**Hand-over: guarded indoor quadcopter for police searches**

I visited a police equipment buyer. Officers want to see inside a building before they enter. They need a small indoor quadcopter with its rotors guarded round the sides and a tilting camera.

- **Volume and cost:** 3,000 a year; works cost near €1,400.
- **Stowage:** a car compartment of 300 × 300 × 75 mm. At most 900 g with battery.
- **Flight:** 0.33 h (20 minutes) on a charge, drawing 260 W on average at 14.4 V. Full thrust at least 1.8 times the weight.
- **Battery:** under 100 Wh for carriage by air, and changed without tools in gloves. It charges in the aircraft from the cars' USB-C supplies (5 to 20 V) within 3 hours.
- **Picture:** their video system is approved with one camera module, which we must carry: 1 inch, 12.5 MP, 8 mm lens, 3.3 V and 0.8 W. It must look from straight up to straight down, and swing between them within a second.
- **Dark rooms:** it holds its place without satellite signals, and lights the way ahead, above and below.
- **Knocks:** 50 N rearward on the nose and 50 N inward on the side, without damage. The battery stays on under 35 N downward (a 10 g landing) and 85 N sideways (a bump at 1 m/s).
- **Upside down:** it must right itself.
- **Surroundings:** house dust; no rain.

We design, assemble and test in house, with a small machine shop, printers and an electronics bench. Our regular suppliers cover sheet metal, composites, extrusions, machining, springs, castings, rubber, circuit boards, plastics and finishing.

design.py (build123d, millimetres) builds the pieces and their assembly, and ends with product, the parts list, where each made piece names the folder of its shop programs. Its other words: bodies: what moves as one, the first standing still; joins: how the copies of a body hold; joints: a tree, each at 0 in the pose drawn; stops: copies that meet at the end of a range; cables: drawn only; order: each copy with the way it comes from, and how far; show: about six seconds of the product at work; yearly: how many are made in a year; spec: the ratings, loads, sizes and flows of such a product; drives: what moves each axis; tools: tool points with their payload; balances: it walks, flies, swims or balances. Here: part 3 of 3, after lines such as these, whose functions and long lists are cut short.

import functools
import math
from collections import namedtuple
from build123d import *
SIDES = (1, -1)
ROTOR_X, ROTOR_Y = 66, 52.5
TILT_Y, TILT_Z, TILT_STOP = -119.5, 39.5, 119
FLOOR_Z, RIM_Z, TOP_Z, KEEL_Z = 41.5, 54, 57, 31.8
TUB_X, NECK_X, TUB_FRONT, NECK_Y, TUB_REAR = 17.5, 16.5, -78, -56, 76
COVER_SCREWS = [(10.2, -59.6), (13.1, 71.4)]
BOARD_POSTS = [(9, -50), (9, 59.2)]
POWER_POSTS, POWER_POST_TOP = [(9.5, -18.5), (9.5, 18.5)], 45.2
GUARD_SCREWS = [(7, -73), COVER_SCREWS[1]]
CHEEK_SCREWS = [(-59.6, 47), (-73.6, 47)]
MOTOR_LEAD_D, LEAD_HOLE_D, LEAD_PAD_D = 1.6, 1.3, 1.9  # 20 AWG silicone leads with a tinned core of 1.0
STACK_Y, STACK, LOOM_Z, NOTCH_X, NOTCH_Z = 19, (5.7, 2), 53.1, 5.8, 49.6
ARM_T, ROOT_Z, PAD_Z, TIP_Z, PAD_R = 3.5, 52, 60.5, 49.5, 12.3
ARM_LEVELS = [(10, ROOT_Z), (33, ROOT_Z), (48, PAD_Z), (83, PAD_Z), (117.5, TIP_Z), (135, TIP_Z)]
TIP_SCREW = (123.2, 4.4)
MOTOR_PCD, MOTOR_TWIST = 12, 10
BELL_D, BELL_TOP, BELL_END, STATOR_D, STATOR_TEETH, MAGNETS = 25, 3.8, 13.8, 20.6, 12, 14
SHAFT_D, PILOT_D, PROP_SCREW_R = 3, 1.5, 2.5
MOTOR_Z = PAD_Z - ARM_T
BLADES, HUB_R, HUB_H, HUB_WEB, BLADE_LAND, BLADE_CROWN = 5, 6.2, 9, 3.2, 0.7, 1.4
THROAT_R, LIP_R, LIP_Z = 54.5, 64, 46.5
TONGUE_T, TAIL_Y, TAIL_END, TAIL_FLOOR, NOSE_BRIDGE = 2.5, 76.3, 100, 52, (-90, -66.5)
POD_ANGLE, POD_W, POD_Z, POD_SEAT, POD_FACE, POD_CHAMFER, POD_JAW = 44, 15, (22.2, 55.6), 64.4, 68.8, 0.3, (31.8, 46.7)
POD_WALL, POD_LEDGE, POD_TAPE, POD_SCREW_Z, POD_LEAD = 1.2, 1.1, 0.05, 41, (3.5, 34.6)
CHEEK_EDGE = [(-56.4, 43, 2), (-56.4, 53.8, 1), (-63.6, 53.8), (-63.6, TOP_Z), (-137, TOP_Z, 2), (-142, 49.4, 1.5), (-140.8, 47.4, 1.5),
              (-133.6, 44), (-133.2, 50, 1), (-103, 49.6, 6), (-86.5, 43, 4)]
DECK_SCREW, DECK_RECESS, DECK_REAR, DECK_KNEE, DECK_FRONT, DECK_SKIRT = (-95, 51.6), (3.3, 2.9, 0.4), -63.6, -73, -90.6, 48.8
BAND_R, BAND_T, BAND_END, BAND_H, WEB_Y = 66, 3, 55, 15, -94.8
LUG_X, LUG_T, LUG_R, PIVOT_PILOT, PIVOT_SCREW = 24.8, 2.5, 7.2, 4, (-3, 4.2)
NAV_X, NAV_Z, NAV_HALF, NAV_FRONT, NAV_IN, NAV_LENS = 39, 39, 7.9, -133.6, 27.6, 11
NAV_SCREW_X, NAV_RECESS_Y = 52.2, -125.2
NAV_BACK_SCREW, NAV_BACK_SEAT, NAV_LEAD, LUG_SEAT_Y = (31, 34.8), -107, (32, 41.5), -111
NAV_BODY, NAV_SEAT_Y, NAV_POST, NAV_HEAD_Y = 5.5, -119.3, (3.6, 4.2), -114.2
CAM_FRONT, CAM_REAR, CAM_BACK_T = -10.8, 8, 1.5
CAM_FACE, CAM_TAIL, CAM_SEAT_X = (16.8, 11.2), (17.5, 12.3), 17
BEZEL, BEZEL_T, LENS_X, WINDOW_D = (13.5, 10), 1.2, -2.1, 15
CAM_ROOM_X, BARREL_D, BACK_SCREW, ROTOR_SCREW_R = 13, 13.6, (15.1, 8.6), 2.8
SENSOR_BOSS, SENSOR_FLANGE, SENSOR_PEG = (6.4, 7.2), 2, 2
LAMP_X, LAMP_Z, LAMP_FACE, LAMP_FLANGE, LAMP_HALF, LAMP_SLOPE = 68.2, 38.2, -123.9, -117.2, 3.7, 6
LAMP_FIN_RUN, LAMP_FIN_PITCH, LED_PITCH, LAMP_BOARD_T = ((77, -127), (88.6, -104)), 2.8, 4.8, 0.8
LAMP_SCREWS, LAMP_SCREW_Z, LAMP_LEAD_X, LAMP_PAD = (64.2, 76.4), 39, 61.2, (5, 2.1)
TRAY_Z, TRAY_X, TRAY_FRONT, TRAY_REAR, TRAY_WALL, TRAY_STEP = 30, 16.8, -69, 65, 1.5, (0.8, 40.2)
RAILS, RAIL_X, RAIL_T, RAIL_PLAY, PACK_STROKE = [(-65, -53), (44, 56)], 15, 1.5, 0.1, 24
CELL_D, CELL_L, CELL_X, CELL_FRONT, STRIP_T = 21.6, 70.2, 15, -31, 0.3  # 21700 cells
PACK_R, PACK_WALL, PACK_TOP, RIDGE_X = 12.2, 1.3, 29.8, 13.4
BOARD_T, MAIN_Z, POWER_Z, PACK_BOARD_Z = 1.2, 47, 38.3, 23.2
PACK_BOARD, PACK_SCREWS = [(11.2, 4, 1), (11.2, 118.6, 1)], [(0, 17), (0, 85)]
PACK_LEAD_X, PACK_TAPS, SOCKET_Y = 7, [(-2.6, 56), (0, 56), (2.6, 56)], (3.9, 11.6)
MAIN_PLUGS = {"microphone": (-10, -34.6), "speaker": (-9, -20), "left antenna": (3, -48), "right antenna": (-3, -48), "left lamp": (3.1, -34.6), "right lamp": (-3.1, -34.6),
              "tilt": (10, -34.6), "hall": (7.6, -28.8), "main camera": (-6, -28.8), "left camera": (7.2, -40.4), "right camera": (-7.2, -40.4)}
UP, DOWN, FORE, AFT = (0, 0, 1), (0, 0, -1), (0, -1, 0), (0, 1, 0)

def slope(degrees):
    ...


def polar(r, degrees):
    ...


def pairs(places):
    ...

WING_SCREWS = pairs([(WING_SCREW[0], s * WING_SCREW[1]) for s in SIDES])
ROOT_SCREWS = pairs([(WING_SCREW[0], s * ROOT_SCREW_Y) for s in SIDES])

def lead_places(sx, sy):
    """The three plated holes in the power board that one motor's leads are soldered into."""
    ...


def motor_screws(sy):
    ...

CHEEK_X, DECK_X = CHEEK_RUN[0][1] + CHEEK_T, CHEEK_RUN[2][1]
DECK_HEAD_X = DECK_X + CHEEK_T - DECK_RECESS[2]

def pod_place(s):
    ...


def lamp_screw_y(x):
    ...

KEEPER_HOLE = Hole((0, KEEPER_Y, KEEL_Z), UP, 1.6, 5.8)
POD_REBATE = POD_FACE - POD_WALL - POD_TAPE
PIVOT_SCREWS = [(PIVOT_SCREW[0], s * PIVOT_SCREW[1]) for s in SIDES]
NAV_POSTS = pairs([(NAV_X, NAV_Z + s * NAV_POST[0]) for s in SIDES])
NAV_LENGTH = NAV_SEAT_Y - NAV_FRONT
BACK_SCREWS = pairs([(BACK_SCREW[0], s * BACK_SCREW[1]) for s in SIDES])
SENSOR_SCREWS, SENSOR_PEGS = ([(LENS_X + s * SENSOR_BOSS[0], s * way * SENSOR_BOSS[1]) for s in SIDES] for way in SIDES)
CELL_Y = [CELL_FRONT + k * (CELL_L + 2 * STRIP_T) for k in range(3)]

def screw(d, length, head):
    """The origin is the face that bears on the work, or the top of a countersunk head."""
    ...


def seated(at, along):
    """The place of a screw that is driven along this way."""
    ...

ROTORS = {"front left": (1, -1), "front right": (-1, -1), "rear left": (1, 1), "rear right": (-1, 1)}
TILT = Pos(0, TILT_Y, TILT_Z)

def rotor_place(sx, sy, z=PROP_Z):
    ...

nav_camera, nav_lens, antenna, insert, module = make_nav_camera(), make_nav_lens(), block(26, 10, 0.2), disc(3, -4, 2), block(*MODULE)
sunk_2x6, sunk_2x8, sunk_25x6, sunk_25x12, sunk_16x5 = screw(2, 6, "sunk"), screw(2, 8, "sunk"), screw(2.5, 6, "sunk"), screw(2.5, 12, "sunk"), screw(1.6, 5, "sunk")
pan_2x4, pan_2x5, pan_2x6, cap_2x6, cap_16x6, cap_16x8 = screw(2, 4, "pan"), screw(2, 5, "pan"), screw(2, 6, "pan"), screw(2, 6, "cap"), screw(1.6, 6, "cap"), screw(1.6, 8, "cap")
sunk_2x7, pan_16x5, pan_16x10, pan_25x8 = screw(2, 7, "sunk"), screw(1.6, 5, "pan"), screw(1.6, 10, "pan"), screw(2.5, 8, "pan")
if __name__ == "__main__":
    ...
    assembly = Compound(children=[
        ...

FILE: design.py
        *[Pos(s * TIP_SCREW[0], sy * TIP_SCREW[1], TIP_Z - ARM_T) * insert for s in SIDES for sy in SIDES],  # Insert
        *[seated((s * TIP_SCREW[0], sy * TIP_SCREW[1], TIP_Z), DOWN) * sunk_2x8 for s in SIDES for sy in SIDES],  # Tip screw
        *[seated((sx * x, y, PAD_Z), DOWN) * sunk_2x6 for sx, sy in ROTORS.values() for x, y in motor_screws(sy)],  # Motor screw
        *[rotor_place(*r) * seated((s * PROP_SCREW_R, 0, -HUB_WEB), UP) * cap_2x6 for r in ROTORS.values() for s in SIDES],  # Propeller screw
        *[seated((x, y, TOP_Z), DOWN) * sunk_25x6 for x, y in pairs(COVER_SCREWS)],  # Cover screw
        *[seated((x, y, TOP_Z), DOWN) * sunk_25x12 for x, y in WING_SCREWS],  # Arm screw
        *[seated((x, y, ROOT_Z), DOWN) * pan_25x8 for x, y in ROOT_SCREWS],  # Root screw
        *[seated((s * CHEEK_X, y, z), (-s, 0, 0)) * sunk_2x6 for s in SIDES for y, z in CHEEK_SCREWS],  # Cheek screw
        *[seated((s * DECK_HEAD_X, *DECK_SCREW), (-s, 0, 0)) * sunk_2x7 for s in SIDES],  # Deck screw
        *[seated((x, y, FLOOR_Z - TONGUE_T), UP) * pan_2x6 for x, y in pairs(GUARD_SCREWS)],  # Guard screw
        *[seated((x, y, TRAY_Z), UP) * sunk_2x6 for x, y in pairs(BOARD_POSTS)],  # Tray screw
        seated(KEEPER_HOLE.at, UP) * screw(2, 5, "washer"),  # Keeper screw-1
        *[seated((x, y, MAIN_Z + BOARD_T), DOWN) * pan_2x5 for x, y in pairs(BOARD_POSTS)],  # Main board screw
        *[seated((x, y, POWER_Z), UP) * pan_2x4 for x, y in pairs(POWER_POSTS)],  # Power board screw
        *[seated((x, y, PACK_BOARD_Z), UP) * pan_16x5 for x, y in PACK_SCREWS],  # Pack board screw
        *[pod_place(s) * seated((POD_SEAT + 1.75, 0, POD_SCREW_Z), (-1, 0, 0)) * sunk_2x6 for s in SIDES],  # Pod screw
        *[seated((s * x, lamp_screw_y(x), LAMP_SCREW_Z), FORE) * sunk_2x8 for s in SIDES for x in LAMP_SCREWS],  # Lamp screw
        *[seated((s * (LUG_X + LUG_T), TILT_Y + y, TILT_Z + z), (-s, 0, 0)) * sunk_16x5 for s in SIDES for y, z in PIVOT_SCREWS],  # Pivot screw
        *[TILT * seated((CAM_ROOM_X, 0, s * ROTOR_SCREW_R), (1, 0, 0)) * cap_16x6 for s in SIDES],  # Rotor screw
        *[TILT * seated((x, SENSOR_FLANGE, z), FORE) * cap_16x6 for x, z in SENSOR_SCREWS],  # Sensor screw
        *[seated((x, NAV_HEAD_Y, z), FORE) * cap_16x8 for x, z in NAV_POSTS],  # Nav camera screw
        *[TILT * seated((x, CAM_REAR + CAM_BACK_T, z), FORE) * sunk_16x5 for x, z in BACK_SCREWS],  # Back screw
        *[seated((s * NAV_SCREW_X, NAV_RECESS_Y, NAV_Z), AFT) * cap_16x8 for s in SIDES],  # Nav screw
        *[seated((s * NAV_BACK_SCREW[0], NAV_BACK_SEAT, NAV_BACK_SCREW[1]), FORE) * pan_16x10 for s in SIDES],  # Nav back screw
    ])


def copies(name, *numbers):
    return [f"{name}-{n}" for n in numbers]


def every(name, count):
    return copies(name, *range(1, count + 1))


def put(names, way, travel):
    return {"put": [names] if isinstance(names, str) else names, "from": list(way), "travel": travel}


def group(name, *steps):
    return {"group": name, "steps": list(steps)}


def first(*names):
    return {"put": list(names)}


def made(name, material, finish):
    return {name: {"folder": name.lower().replace(" ", "_"), "material": material, "finish": finish}}


def bought(name, finish, grams, material="aluminium 6061-T6", **more):
    return {"bought": name, "finish": finish, "material": material, "grams": grams, **more}


def own_screw(name, d, pitch, length):
    return bought(name, "blackened steel", round(d * d * (length + 1) / 160, 2), "bolt steel 23MnB4", threads=[{"male": True, "d": d, "pitch": pitch, "from": [0, 0, -0.6 * d], "to": [0, 0, -length]}])


def tapped_in(d, pitch, places, start, end):
    return [{"male": False, "d": d, "pitch": pitch, "from": [x, y, start], "to": [x, y, end]} for x, y in places]


def lead(d, finish, corners, side=1, end="frame"):
    """A cable along these corners, each rounded to 3.4 diameters; side = -1 mirrors it."""
    points = [Vector(side * x, y, z) for x, y, z in corners]
    ways = [(b - a).normalized() for a, b in zip(points, points[1:])]
    marks = [(points[0], ways[0])]
    for corner, before, after in zip(points[1:], ways, ways[1:]):
        reach = max(3.4 * d * slope(before.get_angle(after) / 2), 1)
        marks += [(corner - before * reach, before), (corner + after * reach, after)]
    through = [["frame", [round(v, 2) for v in p], [round(v, 3) for v in way]] for p, way in (*marks, (points[-1], ways[-1]))]
    through[-1][0] = end
    return {"d": d, "finish": finish, "through": through}


HANDS = {1: "left", -1: "right"}
CELL_TABS = {1: [(1, AFT)], 2: [(2, FORE), (3, AFT)], 3: [(4, AFT)], 4: [(5, FORE), (6, AFT)]}
PROPELLERS = ["Propeller ccw-1", "Propeller cw-2", "Propeller cw-1", "Propeller ccw-2"]
SHELL, CASTING = "PC-ABS", "aluminium A380"
NYLON = "PA6-GF30"
LAMINATE = "PPS-GF40"
BLACK, CARBON, PAINT = "#2b2b2d plastic", "#47474a plastic", "#2e2e30 paint"
WIRE = "black rubber"
MOTOR = "outer-rotor brushless motor 2105, 2000 rpm/V, 0.22 ohm, 14.4 V, 100 W, 190 W peak"
GIMBAL = "hollow-shaft gimbal motor 16 x 8 with Hall sensors, 18 ohm, 0.015 N m/A, 12 V 2 W"
NAV_UNIT = "fisheye camera module, 180 degrees, 3.3 V 0.3 W"


def motor_parts(n):
    return [f"Motor base-{n}", f"Motor stator-{n}", f"Motor winding-{n}", *copies("Motor bearing", 2 * n - 1, 2 * n), f"Motor bell-{n}"]


def lamp_steps(s, n):
    lamp = group(f"lamp {n}", first(f"Lamp sink {HANDS[s]}-1"),
                 group(f"forward light {n}", first(f"Lamp board-{n}"), put(copies("Emitter", 4 * n - 3, 4 * n - 2), FORE, 10)), put(f"@forward light {n}", FORE, 15),
                 group(f"upper light {n}", first(f"Flood board-{2 * n - 1}"), put(f"Emitter-{4 * n - 1}", UP, 10)), put(f"@upper light {n}", UP, 15),
                 group(f"lower light {n}", first(f"Flood board-{2 * n}"), put(f"Emitter-{4 * n}", DOWN, 10)), put(f"@lower light {n}", DOWN, 15),
                 put(f"Lamp cover {HANDS[s]}-1", FORE, 20))
    return [lamp, put(f"@lamp {n}", FORE, 30), put(copies("Lamp screw", 2 * n - 1, 2 * n), AFT, 15)]


def guard_fittings(s, n):
    out = (s * polar(1, POD_ANGLE)[0], -polar(1, POD_ANGLE)[1], 0)
    return [put(f"Pod-{n}", out, 20), put(f"Pod screw-{n}", out, 15),
            group(f"antenna {n}", first(f"Pod face-{n}"), put(f"Antenna-{n}", [-v for v in out], 10)), put(f"@antenna {n}", out, 15)]


def nav_steps(s, n):
    return [put([f"Nav camera-{n}", f"Nav lens-{n}"], FORE, 20), put(copies("Nav camera screw", n, n + 2), AFT, 15), put(f"Lead bush-{n}", AFT, 12),
            put(f"Nav housing {HANDS[s]}-1", FORE, 30), put(f"Nav screw-{n}", FORE, 20), put(f"Nav back screw-{n}", AFT, 20)]


def arm_steps(n):
    motors = [step for m in (n, n + 2) for step in (put(motor_parts(m), DOWN, 25), put(copies("Motor screw", *range(4 * m - 3, 4 * m + 1)), UP, 12))]
    return [group(f"arm {n}", first(f"Arm-{n}"), *motors), put(f"@arm {n}", UP, 40),
            put(copies("Root screw", n, n + 2) + copies("Tip screw", 2 * n - 1, 2 * n), UP, 15)]


def cell_steps(n):
    """One cell with its insulators, and the tabs that are welded to its ends."""
    inward, plus = ((-1, 0, 1), AFT) if n < 3 else ((1, 0, 1), FORE)
    return group(f"cell {n}", first(f"Cell-{n}"), put(f"Cell ring-{n}", plus, 10), put(f"Cell wrap-{n}", inward, 10), *(put(f"Cell tab-{k}", way, 10) for k, way in CELL_TABS[n]))


def twin(d, corners, side=1, fork=lambda up: ()):
    """Two leads side by side; fork gives the last corners of the upper and of the lower one."""
    return [lead(d, WIRE, [*((x, y - up * d / 2, z + up * d / 2) for x, y, z in corners), *fork(up)], side) for up in SIDES]


def round_duct(r, z, *angles):
    return [(ROTOR_X + x, y - ROTOR_Y, z) for x, y in (polar(r, angle) for angle in angles)]


def motor_lead(sy, k):
    """From the winding, under the arm's inner limb, and down through its grommet into the power board."""
    hole = lead_places(1, 1)[k + 1]
    across, sag = Vector(0.64 * k, -0.77 * k) * 1.7, 0.9
    way = [Vector(59.6, 48, MOTOR_Z - 2.5) + across, Vector(56.6, 45.9, MOTOR_Z - sag) + across,
           Vector(ARM_LEVELS[2][0] + 0.3, 39.5 - 2.2 * k, MOTOR_Z - sag), Vector(ARM_LEVELS[1][0] + 0.3, 26.8 - 2.4 * k, ROOT_Z - ARM_T - sag)]
    return [(u, sy * v, z) for u, v, z in (*way, (*hole, ROOT_Z - ARM_T - sag), (*hole, POWER_Z + BOARD_T))]


def to_the_nose(plug, lane, *drop):
    """From a plug on the main board, out of the chassis, to the gap between the duct and the stereo bridge."""
    x, y = MAIN_PLUGS[plug]
    return [(abs(x), y, MAIN_Z + BOARD_T), (abs(x), y, LOOM_Z), (lane, -57, LOOM_Z), (lane, -64, NOTCH_Z + 1.2), (lane, TUB_FRONT - 3, NOTCH_Z + 1.2), *drop]


def onto_lamp_pad(up):
    y, z = LAMP_FACE - LAMP_BOARD_T - 0.4, LAMP_Z + up * (LAMP_PAD[1] - 0.9)
    return (LAMP_LEAD_X - 0.15, y - 0.1, z), (LAMP_X - LAMP_PAD[0] + 0.3, y, z)


def nose_leads(s):
    side, (x, z), gap_y = HANDS[s], NAV_LEAD, WEB_Y + 2.2
    pivot = [(4.6, gap_y, 43.2), *round_duct(64.8, z - 0.8, -141, -132), (x - 0.2, -106.4, z - 0.8), (x - 0.2, TILT_Y, TILT_Z)]
    nav = [*to_the_nose(f"{side} camera", 4.6, (6.6, gap_y, 44.8)), *round_duct(64.8, z + 0.8, -141, -132), (x + 0.2, -106.8, z + 0.8), (x + 0.2, -114, z + 0.8), (NAV_X - 4, NAV_SEAT_Y, NAV_Z + 2)]
    lamp = [*to_the_nose(f"{side} lamp", 2, (2.6, gap_y, 42.6), (8, gap_y, 37.5)), *round_duct(64.4, 37.5, -141, -131, -121), *round_duct(62, 37.5, -111), *round_duct(60.6, LAMP_Z, -102),
            (LAMP_LEAD_X, -112.9, LAMP_Z), (LAMP_LEAD_X, LAMP_FACE + 5, LAMP_Z)]
    into_pod = [tuple((pod_place(1) * Pos(r, -POD_LEAD[0], POD_LEAD[1] + up)).position) for r, up in ((58.7, 0), (POD_REBATE - 0.6, 0), (POD_REBATE - 0.6, 4))]
    antenna = [*to_the_nose(f"{side} antenna", 0.9, (0.9, gap_y, 42), (1.6, gap_y, POD_LEAD[1])), *round_duct(64, POD_LEAD[1], -141, -129), *round_duct(61, POD_LEAD[1], -117),
               *round_duct(59, POD_LEAD[1], *range(-105, -54, 10)), *into_pod]
    jumpers = [[(LAMP_X + way * LAMP_PAD[0], y, LAMP_Z + up * dz) for y, dz in ((LAMP_FACE - LAMP_BOARD_T, LAMP_PAD[1]), (LAMP_FACE - 2.4, 3.4), (LAMP_FACE - 1.8, 6.1), (LAMP_FACE + 1, 5.9), (LAMP_FACE + 2.4, 4.8))]
               for up in SIDES for way in SIDES]
    if s > 0:
        gimbal = [twin(0.8, to_the_nose(plug, 3.2, *pivot, (LUG_X + 2, TILT_Y, TILT_Z)))[k] for k, plug in enumerate(("tilt", "hall"))]
    else:
        gimbal = [lead(1.2, WIRE, to_the_nose("main camera", 3.2, *pivot, (8.5 - LENS_X, TILT_Y, TILT_Z)), s, "camera")]
    return [*gimbal, lead(1.2, WIRE, nav, s), *twin(0.6, lamp, s, onto_lamp_pad), lead(0.8, WIRE, antenna, s), *(lead(0.5, "white plastic", way, s) for way in jumpers)]


def tap_lead(x, hole_y):
    """From the tabs of one row, or from the link and over the barrier, up to the pack board."""
    along = [(x, CELL_Y[1], PACK_R + 2), (x, hole_y, PACK_R + 2)] if x else [(0, CELL_FRONT, PACK_R + 2), (0, -20, PACK_R + 2), (0, 0, PACK_R + 6.5), (0, hole_y, PACK_R + 6.5)]
    return lead(0.9, "yellow plastic", [*along, (x, hole_y, PACK_BOARD_Z)])


PACK_LEAD_D = 2.6
PACK_LEADS = pairs([(PACK_LEAD_X, CELL_Y[2] - STRIP_T + PACK_LEAD_D / 2)])

# Supply and cables
# 14.4 V, 17 A in hover, 45 A peak: four cells, two 14 AWG leads and three taps to the pack board, with 60 A of fuses and the switches in the plus; four blades a pole to the power board
#   The pack's button switches it on and off and lights with it; a charger wakes it too
#   Each rotor motor, 13 A peak: one controller, six transistors and a shunt that limits the current; three 20 AWG leads, bonded under the arm and soldered into the power board; back-EMF in place of an encoder
#   A rotor lifts 2.2 N at 14,300 rpm (6 A) and 4.3 N at the controller's limit of 20,000 rpm (11.5 A); the air that it draws cools its motor
# 14.4 V, 2.4 A peak, behind a 4 A fuse: four of the stacking plug's 1 A pins to the main board, beside the throttle signals and the pack's data bus; its plated screw holes ground the chassis
#   Charging: 5 to 20 V from the USB-C socket, through a buck-boost charger on the main board, 16.8 V and 3 A back along this rail; about 2.5 hours
#   Tilt motor, 0.33 A rated and 0.8 A peak, and its Hall sensors: three-phase bridge; a 3-way 2 A plug and a 4-way signal plug, each with its bundle to the left pivot
#   Each floodlight, 6.8 V 0.6 A, dimmed after landing: its own current driver, two leads, and four jumpers; the forward pair lies beside the upper and lower pair
# 3.8 V, 3 A, from a converter on the main board: processor, cellular module and the speaker's amplifier; a coaxial lead to each antenna
# 3.3 V, 2 A, likewise: flight controller, gyroscope, barometer, microphone, and a micro-coaxial bundle to each camera, the main one through the hollow idler hub
# Stop: the controllers brake when their throttle signal ends; the pack's button, or pulling the pack, cuts everything.
cables = [
    *(lead(MOTOR_LEAD_D, WIRE, motor_lead(sy, k), sx) for sx, sy in ROTORS.values() for k in (-1, 0, 1)),
    *nose_leads(1), *nose_leads(-1),
    # A slack loop lets the top cover be lifted to unplug the speaker.
    lead(0.8, "red plastic", [(-3, 3, RIM_Z - 0.2), *((x, y, LOOM_Z - 0.6) for x, y in ((-4, 8), (-4, 22), (-12, 22), (-12, -10))), (*MAIN_PLUGS["speaker"], LOOM_Z - 0.6), (*MAIN_PLUGS["speaker"], MAIN_Z + BOARD_T)]),
    lead(0.7, "red plastic", [(0, DECK_KNEE - 1.2, RIM_Z - 1.5), (0, DECK_KNEE + 1.5, LOOM_Z - 1.2), (*MAIN_PLUGS["microphone"], LOOM_Z - 1.2), (*MAIN_PLUGS["microphone"], MAIN_Z + BOARD_T)]),
    *(lead(PACK_LEAD_D, finish, [(*hole, PACK_R), (*hole, PACK_BOARD_Z)]) for finish, hole in zip(("red plastic", WIRE), PACK_LEADS)),
    *(tap_lead(*hole) for hole in PACK_TAPS),
]

product = {
    "name": "Guarded indoor quadcopter with tilting camera",
    "yearly": 3000,
    "pieces": {
        **made("Chassis", CASTING, PAINT), **made("Top cover", SHELL, "#38383b plastic"), **made("Cap", SHELL, "#38383b plastic"), **made("Tail block", SHELL, "#38383b plastic"),
        **made("Guard", NYLON, BLACK), **made("Arm", LAMINATE, CARBON), **made("Cheek left", NYLON, CARBON), **made("Cheek right", NYLON, CARBON), **made("Nose deck", NYLON, BLACK),
        **made("Pod", SHELL, BLACK), **made("Pod face", SHELL, CARBON),
        **made("Lamp sink left", CASTING, PAINT), **made("Lamp sink right", CASTING, PAINT), **made("Lamp cover left", "PC", "clear"), **made("Lamp cover right", "PC", "clear"),
        **made("Lamp board", "FR4", "white plastic"), **made("Flood board", "FR4", "white plastic"),
        **made("Damper", "silicone", "black rubber"), **made("Stereo bridge", CASTING, PAINT), **made("Nav housing left", SHELL, "#38383b plastic"), **made("Nav housing right", SHELL, "#38383b plastic"),
        **made("Camera body", CASTING, "#3c3c3f paint"), **made("Camera back", SHELL, "#38383b plastic"), **made("Bezel", SHELL, "#38383b plastic"), **made("Idler hub", "aluminium 6061-T6", "#3c3c3f paint"),
        **made("Propeller ccw", NYLON, "#3a3a3d plastic"), **made("Propeller cw", NYLON, "#3a3a3d plastic"),
        **made("Battery tray", NYLON, BLACK), **made("Battery base", "PC-ABS V0", "#33302f plastic"), **made("Battery lid", "PC-ABS V0", "#33302f plastic"),
        **made("Cell link", "copper", "copper"), **made("Cell tab", "copper", "copper"), **made("Power button", "silicone", "clear"),
        **made("Pack pad", "foam", "black rubber"),  # adhesive on one face, a slip film on the other
        **made("Main board", "FR4", "green plastic"), **made("Power board", "FR4", "black plastic"), **made("Pack board", "FR4", "green plastic"),
        **made("Thermal pad", "silicone", "#7fb2d9 plastic"), **made("Thermal strip", "silicone", "#7fb2d9 plastic"),  # ceramic-filled gap pad with one adhesive face
        **made("Loom grommet", "silicone", "black rubber"), **made("Lead bush", "silicone", "black rubber"), **made("Motor grommet", "silicone", "black rubber"),
        "Motor base": bought(MOTOR, "black paint", 2.4, threads=tapped_in(2, 0.4, [polar(MOTOR_PCD / 2, 90 * k) for k in range(4)], 0, -3)),
        "Motor stator": bought(MOTOR, "steel", 5, "electrical steel M270-35A"),
        "Motor winding": bought(MOTOR, "copper", 4, "copper"),
        "Motor bearing": bought(MOTOR, "steel", 0.45, "bearing steel 100Cr6"),
        "Motor bell": bought(MOTOR, "#252527 paint", 8, threads=tapped_in(2, 0.4, pairs([(PROP_SCREW_R, 0)]), -BELL_END, -BELL_END + 4.3)),
        "Tilt stator": bought(GIMBAL, "#3c3c3f paint", 3.5, threads=tapped_in(1.6, 0.35, PIVOT_SCREWS, 0, 3.4)),
        "Tilt rotor": bought(GIMBAL, "#3c3c3f paint", 3, threads=tapped_in(1.6, 0.35, [(0, s * ROTOR_SCREW_R) for s in SIDES], LUG_X - CAM_SEAT_X, LUG_X - CAM_SEAT_X - 2.7)),
        "Idler inner ring": {"bought": "BEARING 684"}, "Idler outer ring": {"bought": "BEARING 684"},
        "Stop pin": bought("spring pin ISO 8752 1.5 x 5", "steel", 0.05, "spring steel"),
        "Main camera": bought("camera module, 1 inch 12.5 MP, 8 mm f/1.95, with gyroscope, 3.3 V 0.8 W", "#4a3436 paint", 11),
        "Window": bought("coated window glass 15 x 1.2", "clear", 0.53, "glass"),
        "Nav camera": bought(NAV_UNIT, "black plastic", 2.5, threads=[{"male": False, "d": 1.6, "pitch": 0.35, "from": [0, NAV_LENGTH, s * NAV_POST[0]], "to": [0, NAV_LENGTH - 3.6, s * NAV_POST[0]]} for s in SIDES]),
        "Nav lens": bought(NAV_UNIT, "clear", 0.4, "glass"),
        "Emitter": bought("white power LED 3535, 3 V 0.3 A", "#f1eeb0 plastic", 0.03, "silicone"),
        "Antenna": bought("flex antenna 26 x 10, Wi-Fi 6 and cellular, with coaxial lead", "copper", 0.4, "PET"),
        "Speaker": bought("speaker 18 mm, 8 ohm 1 W", "black plastic", 2, "ABS"),
        "Label": bought("self-adhesive polyester label 29 x 16, printed: Touch only when rotors stand still. Then switch battery off first.", "#e3b72f plastic", 0.1, "PET"),
        "Microphone": bought("electret microphone 4 x 1.5", "aluminium", 0.1),
        "Processor module": bought("processor module with Wi-Fi 6 in its shield can, 3.8 V 6 W", "nickel", 5),
        "Cellular module": bought("LTE/5G module in its shield can, 3.8 V 2 W", "nickel", 4),
        "Cell": bought("lithium-ion cell 21700, 3.6 V 6 Ah, 60 A in bursts", "#3b6ea8 plastic", 70, "steel DC01"),
        "Cell ring": bought("self-adhesive fish-paper ring for a 21700 cell's plus end", "#4f7d5a plastic", 0.08, "card"),
        "Cell wrap": bought("self-adhesive fish-paper tape 16 x 0.25", "#4f7d5a plastic", 0.3, "card"),
        "Battery plug": bought("blade battery plug, 10 ways at 2 mm, 7 A a blade and 12 A in bursts", "black plastic", 4, "PBT-GF30"),
        "Battery socket": bought("blade battery socket, 10 ways at 2 mm, 7 A a blade and 12 A in bursts", "black plastic", 2, "PBT-GF30"),
        "Stack socket": bought("board-to-board socket, 2 x 8 at 1.27 mm, 1 A a pin", "black plastic", 0.5, "PBT-GF30"),
        "Stack plug": bought("board-to-board plug, 2 x 8 at 1.27 mm, 1 A a pin", "black plastic", 0.4, "PBT-GF30"),
        "Power switch": bought("tact switch 4.2 x 2.8 x 1.9, 32 V 50 mA", "nickel", 0.05, "PBT-GF30"),
        "USB socket": bought("upright USB-C receptacle, 16 ways", "blackened steel", 0.7, "stainless steel 304"),
        "Insert": {"bought": "INSERT M2x4"},
        # Every machine screw carries a nylon locking patch
        **{name: {"bought": size, "finish": "blackened steel"} for name, size in {
            "Tip screw": "ISO10642 M2x8", "Motor screw": "ISO10642 M2x6", "Propeller screw": "ISO4762 M2x6", "Cover screw": "ISO10642 M2.5x6", "Arm screw": "ISO10642 M2.5x12",
            "Cheek screw": "ISO10642 M2x6", "Guard screw": "ISO7045 M2x6", "Tray screw": "ISO10642 M2x6", "Main board screw": "ISO7045 M2x5", "Power board screw": "ISO7045 M2x4",
            "Lamp screw": "ISO10642 M2x8", "Rotor screw": "ISO4762 M1.6x6", "Nav screw": "ISO4762 M1.6x8", "Root screw": "ISO7045 M2.5x8", "Sensor screw": "ISO4762 M1.6x6",
            "Nav camera screw": "ISO4762 M1.6x8"}.items()},
        "Deck screw": own_screw("countersunk thread-forming screw for plastics 2 x 7", 2, -0.8, 7),
        "Pack board screw": own_screw("pan-head thread-forming screw for plastics 1.6 x 5", 1.6, -0.65, 5),
        "Keeper screw": own_screw("washer-head thread-forming screw for plastics 2 x 5, head 7", 2, -0.8, 5),
        "Pod screw": own_screw("countersunk thread-forming screw for plastics 2 x 6", 2, -0.8, 6),
        "Nav back screw": own_screw("pan-head thread-forming screw for plastics 1.6 x 10", 1.6, -0.65, 10),
        "Pivot screw": own_screw("countersunk socket screw M1.6 x 5", 1.6, 0.35, 5),
        "Back screw": own_screw("countersunk socket screw M1.6 x 5", 1.6, 0.35, 5),
    },
    "bodies": {
        "frame": ["Chassis-1"],
        **{f"{name} rotor": [f"Motor bell-{n}", PROPELLERS[n - 1], *copies("Propeller screw", 2 * n - 1, 2 * n)] for n, name in enumerate(ROTORS, 1)},
        "camera": ["Camera body-1", "Camera back-1", "Bezel-1", "Window-1", "Main camera-1", "Tilt rotor-1", "Idler outer ring-1", "Stop pin-1", *every("Rotor screw", 2), *every("Sensor screw", 2), *every("Back screw", 4)],
    },
    "joins": [
        ["Cap-1", "Top cover-1", "glue"], ["Label-1", "Cap-1", "glue"], ["Speaker-1", "Top cover-1", "glue"], ["Tail block-1", "Guard-1", "glue"], ["Microphone-1", "Nose deck-1", "glue"],
        *([insert, "Guard-1", "press"] for insert in every("Insert", 4)),  # knurled and set with heat
        *(join for n, s in enumerate(SIDES, 1) for join in (
            [f"Pod face-{n}", f"Pod-{n}", "glue"], [f"Antenna-{n}", f"Pod face-{n}", "glue"], [f"Pack pad-{n}", "Battery tray-1", "glue"],
            *([part, f"Lamp sink {HANDS[s]}-1", "glue"] for part in (f"Lamp cover {HANDS[s]}-1", f"Lamp board-{n}", *copies("Flood board", 2 * n - 1, 2 * n))),
            *([f"Emitter-{4 * n - 3 + k}", pcb, "solder"] for k, pcb in enumerate((f"Lamp board-{n}", f"Lamp board-{n}", *copies("Flood board", 2 * n - 1, 2 * n)))),
            [f"Damper-{n}", f"Cheek {HANDS[s]}-1", "snap"], [f"Damper-{n}", f"Nav housing {HANDS[s]}-1", "snap"], [f"Lead bush-{n}", "Stereo bridge-1", "snap"])),
        ["Damper-3", "Nose deck-1", "snap"], ["Damper-3", "Stereo bridge-1", "snap"],
        ["Bezel-1", "Camera body-1", "glue"], ["Window-1", "Camera body-1", "glue"],
        # The tilt motor locates the camera along its axis; the idler's outer ring floats in its seat.
        ["Idler inner ring-1", "Idler hub-1", "glue"], ["Stop pin-1", "Camera body-1", "press"],
        *([part, "Main board-1", "solder"] for part in ("Processor module-1", "Cellular module-1", "USB socket-1", "Stack plug-1")),
        *([part, "Chassis-1", "glue"] for part in every("Thermal pad", 2) + every("Thermal strip", 2)), *([grommet, "Chassis-1", "snap"] for grommet in every("Motor grommet", 4)),
        *([part, "Power board-1", "solder"] for part in ("Battery plug-1", "Stack socket-1")), ["Battery socket-1", "Pack board-1", "solder"], ["Power switch-1", "Pack board-1", "solder"],
        *([f"Cell-{n}", other, "glue"] for n in range(1, 5) for other in ("Battery lid-1", "Battery base-1", f"Cell ring-{n}", f"Cell wrap-{n}")),
        *([f"Cell tab-{k}", f"Cell-{n}", "weld"] for n, tabs in CELL_TABS.items() for k, _ in tabs), *([f"Cell tab-{k}", f"Cell tab-{k + 1}", "weld"] for k in (1, 4)),
        *(["Cell link-1", f"Cell-{n}", "weld"] for n in (1, 3)),
        ["Battery lid-1", "Battery base-1", "weld"],
        ["Battery lid-1", "Battery tray-1", "snap"],  # the pack slides off its rails by hand once the latch is lifted
    ],
    "joints": [
        *({"name": name, "type": "hinge", "on": "frame", "moves": f"{name} rotor", "at": [sx * ROTOR_X, sy * ROTOR_Y, MOTOR_Z - 6], "axis": [0, 0, -sx * sy]} for name, (sx, sy) in ROTORS.items()),
        # The controller uses 90 degrees each way; the range runs on to the stops.
        {"name": "tilt", "type": "hinge", "on": "frame", "moves": "camera", "at": [0, TILT_Y, TILT_Z], "axis": [-1, 0, 0], "range": [-TILT_STOP, TILT_STOP]},
    ],
    "stops": [{"joint": "tilt", "at": s * TILT_STOP, "between": ["Stop pin-1", "Idler hub-1"]} for s in SIDES],
    "drives": [
        *({"joint": name, "by": [f"Motor stator-{n}", f"Motor bell-{n}"], "rated": 0.04, "peak": 0.058, "speed": 120000} for n, name in enumerate(ROTORS, 1)),
        {"joint": "tilt", "by": ["Tilt stator-1", "Tilt rotor-1"], "rated": 0.005, "peak": 0.012, "speed": 300},
    ],
    "tools": [{"on": "Window-1", "at": [LENS_X, TILT_Y + CAM_FRONT, TILT_Z], "payload_kg": 0}],
    "balances": True,
    "cables": cables,
    "order": [
        first("Chassis-1"), put(every("Thermal pad", 2), UP, 20), put(every("Thermal strip", 2), DOWN, 20),
        group("power board", first("Power board-1"), put("Battery plug-1", DOWN, 10), put("Stack socket-1", UP, 10)),
        put("@power board", DOWN, 20), put(every("Power board screw", 4), DOWN, 15),
        group("main board", first("Main board-1"), put(["Processor module-1", "Cellular module-1", "Stack plug-1"], DOWN, 10), put("USB socket-1", UP, 10)),
        put("@main board", UP, 20), put(every("Main board screw", 4), UP, 15), put("Loom grommet-1", UP, 10), put(every("Motor grommet", 4), UP, 15),
        *(step for n, s in enumerate(SIDES, 1) for step in (put(f"Cheek {HANDS[s]}-1", (s, 0, 0), 20), put(copies("Cheek screw", 2 * n - 1, 2 * n), (s, 0, 0), 15))),
        group("guard", first("Guard-1"), put(every("Insert", 4), UP, 10), *guard_fittings(1, 1), *guard_fittings(-1, 2)), put("@guard", DOWN, 50), put(every("Guard screw", 4), DOWN, 20),
        group("camera", first("Camera body-1"), put(["Tilt stator-1", "Tilt rotor-1"], (1, 0, 0), 15), put(every("Rotor screw", 2), (-1, 0, 0), 8),
              put("Stop pin-1", (-1, 0, 0), 10), group("idler", first("Idler hub-1"), put(["Idler inner ring-1", "Idler outer ring-1"], (1, 0, 0), 10)), put("@idler", (-1, 0, 0), 15),
              put("Main camera-1", AFT, 25), put(every("Sensor screw", 2), AFT, 15), put("Camera back-1", AFT, 10), put(every("Back screw", 4), AFT, 10), put("Bezel-1", FORE, 10), put("Window-1", FORE, 10)),
        group("camera bridge", first("Stereo bridge-1"), put("@camera", FORE, 30), put(copies("Pivot screw", 1, 2), (1, 0, 0), 10), put(copies("Pivot screw", 3, 4), (-1, 0, 0), 10),
              *nav_steps(1, 1), *nav_steps(-1, 2), put(every("Damper", 3), UP, 20)),
        # The dampers are wetted with alcohol and pulled home; their sprues are clipped off under the bridge's tab and over the cheeks' eyes.
        put("@camera bridge", DOWN, 40), *lamp_steps(1, 1), *lamp_steps(-1, 2),
        # All nose leads are now laid into the loom grommet and plugged in; the deck closes their way, and comes off again with its two screws.
        group("nose deck", first("Nose deck-1"), put("Microphone-1", DOWN, 10)), put("@nose deck", UP, 15), *(put(f"Deck screw-{n}", (s, 0, 0), 15) for n, s in enumerate(SIDES, 1)),
        # The motor leads are started in their grommets by hand before an arm is seated. Once it is screwed down they are pushed
        # through the power board, soldered and clipped from below, and bonded under the arm with neutral-cure silicone.
        *arm_steps(1), *arm_steps(2),
        group("cover", first("Top cover-1"), put("Speaker-1", UP, 10), put("Cap-1", UP, 10), put("Label-1", UP, 10)), put("@cover", UP, 15), put([*every("Cover screw", 4), *every("Arm screw", 4)], UP, 20),
        put("Tail block-1", UP, 10), put(PROPELLERS, DOWN, 30), put(every("Propeller screw", 8), DOWN, 20),
        group("tray", first("Battery tray-1"), put(every("Pack pad", 2), DOWN, 10)), put("@tray", DOWN, 30), put([*every("Tray screw", 4), "Keeper screw-1"], DOWN, 15),
        *map(cell_steps, CELL_TABS),
        group("cells", first("@cell 1"), put("@cell 2", AFT, 10), put("Cell link-1", FORE, 10), put("@cell 3", AFT, 10), put("@cell 4", AFT, 10)),
        group("pack board", first("Pack board-1"), put(["Battery socket-1", "Power switch-1"], UP, 10)),
        # The leads come soldered to the tabs, and are soldered into the board from below before the base closes the pack.
        group("battery", first("Battery lid-1"), put("Power button-1", DOWN, 10), put("@pack board", DOWN, 25), put(every("Pack board screw", 2), DOWN, 20), put("@cells", DOWN, 30), put("Battery base-1", DOWN, 30)),
        {"put": ["@battery"], "path": [[0, PACK_STROKE, 0], [0, 0, -40]]},
    ],
    "show": [
        {"light": True, "seconds": 0.5},
        {"move": {**{name: 1080 for name in ROTORS}, "tilt": -90}, "seconds": 1.5, "steady": True},
        {"move": {**{name: 2880 for name in ROTORS}, "tilt": 90}, "seconds": 2.5, "steady": True},
        {"move": {**{name: 3960 for name in ROTORS}, "tilt": 0}, "seconds": 1.5, "steady": True},
    ],
    "spec": {"size": [260.5, 263, 61.5], "grams": 785, "volts": 14.4, "watts": 260, "run_hours": 0.33,
             # Full thrust, a knock on the nose and on the guard, the pack at 10 g, and the pack in a sideways bump at 1 m/s
             "loads": [{"on": "Motor base-1", "newtons": 4.3, "way": list(UP)}, {"on": "Cheek left-1", "newtons": 50, "way": list(AFT), "at": [21.4, *CHEEK_EDGE[5][:2]]},
                       {"on": "Guard-1", "newtons": 50, "way": [-1, 0, 0], "at": [ROTOR_X + LIP_R, 0, LIP_Z - 1]}, {"on": "Battery lid-1", "newtons": 35, "way": list(DOWN)},
                       {"on": "Battery lid-1", "newtons": 85, "way": [1, 0, 0]}]},
}
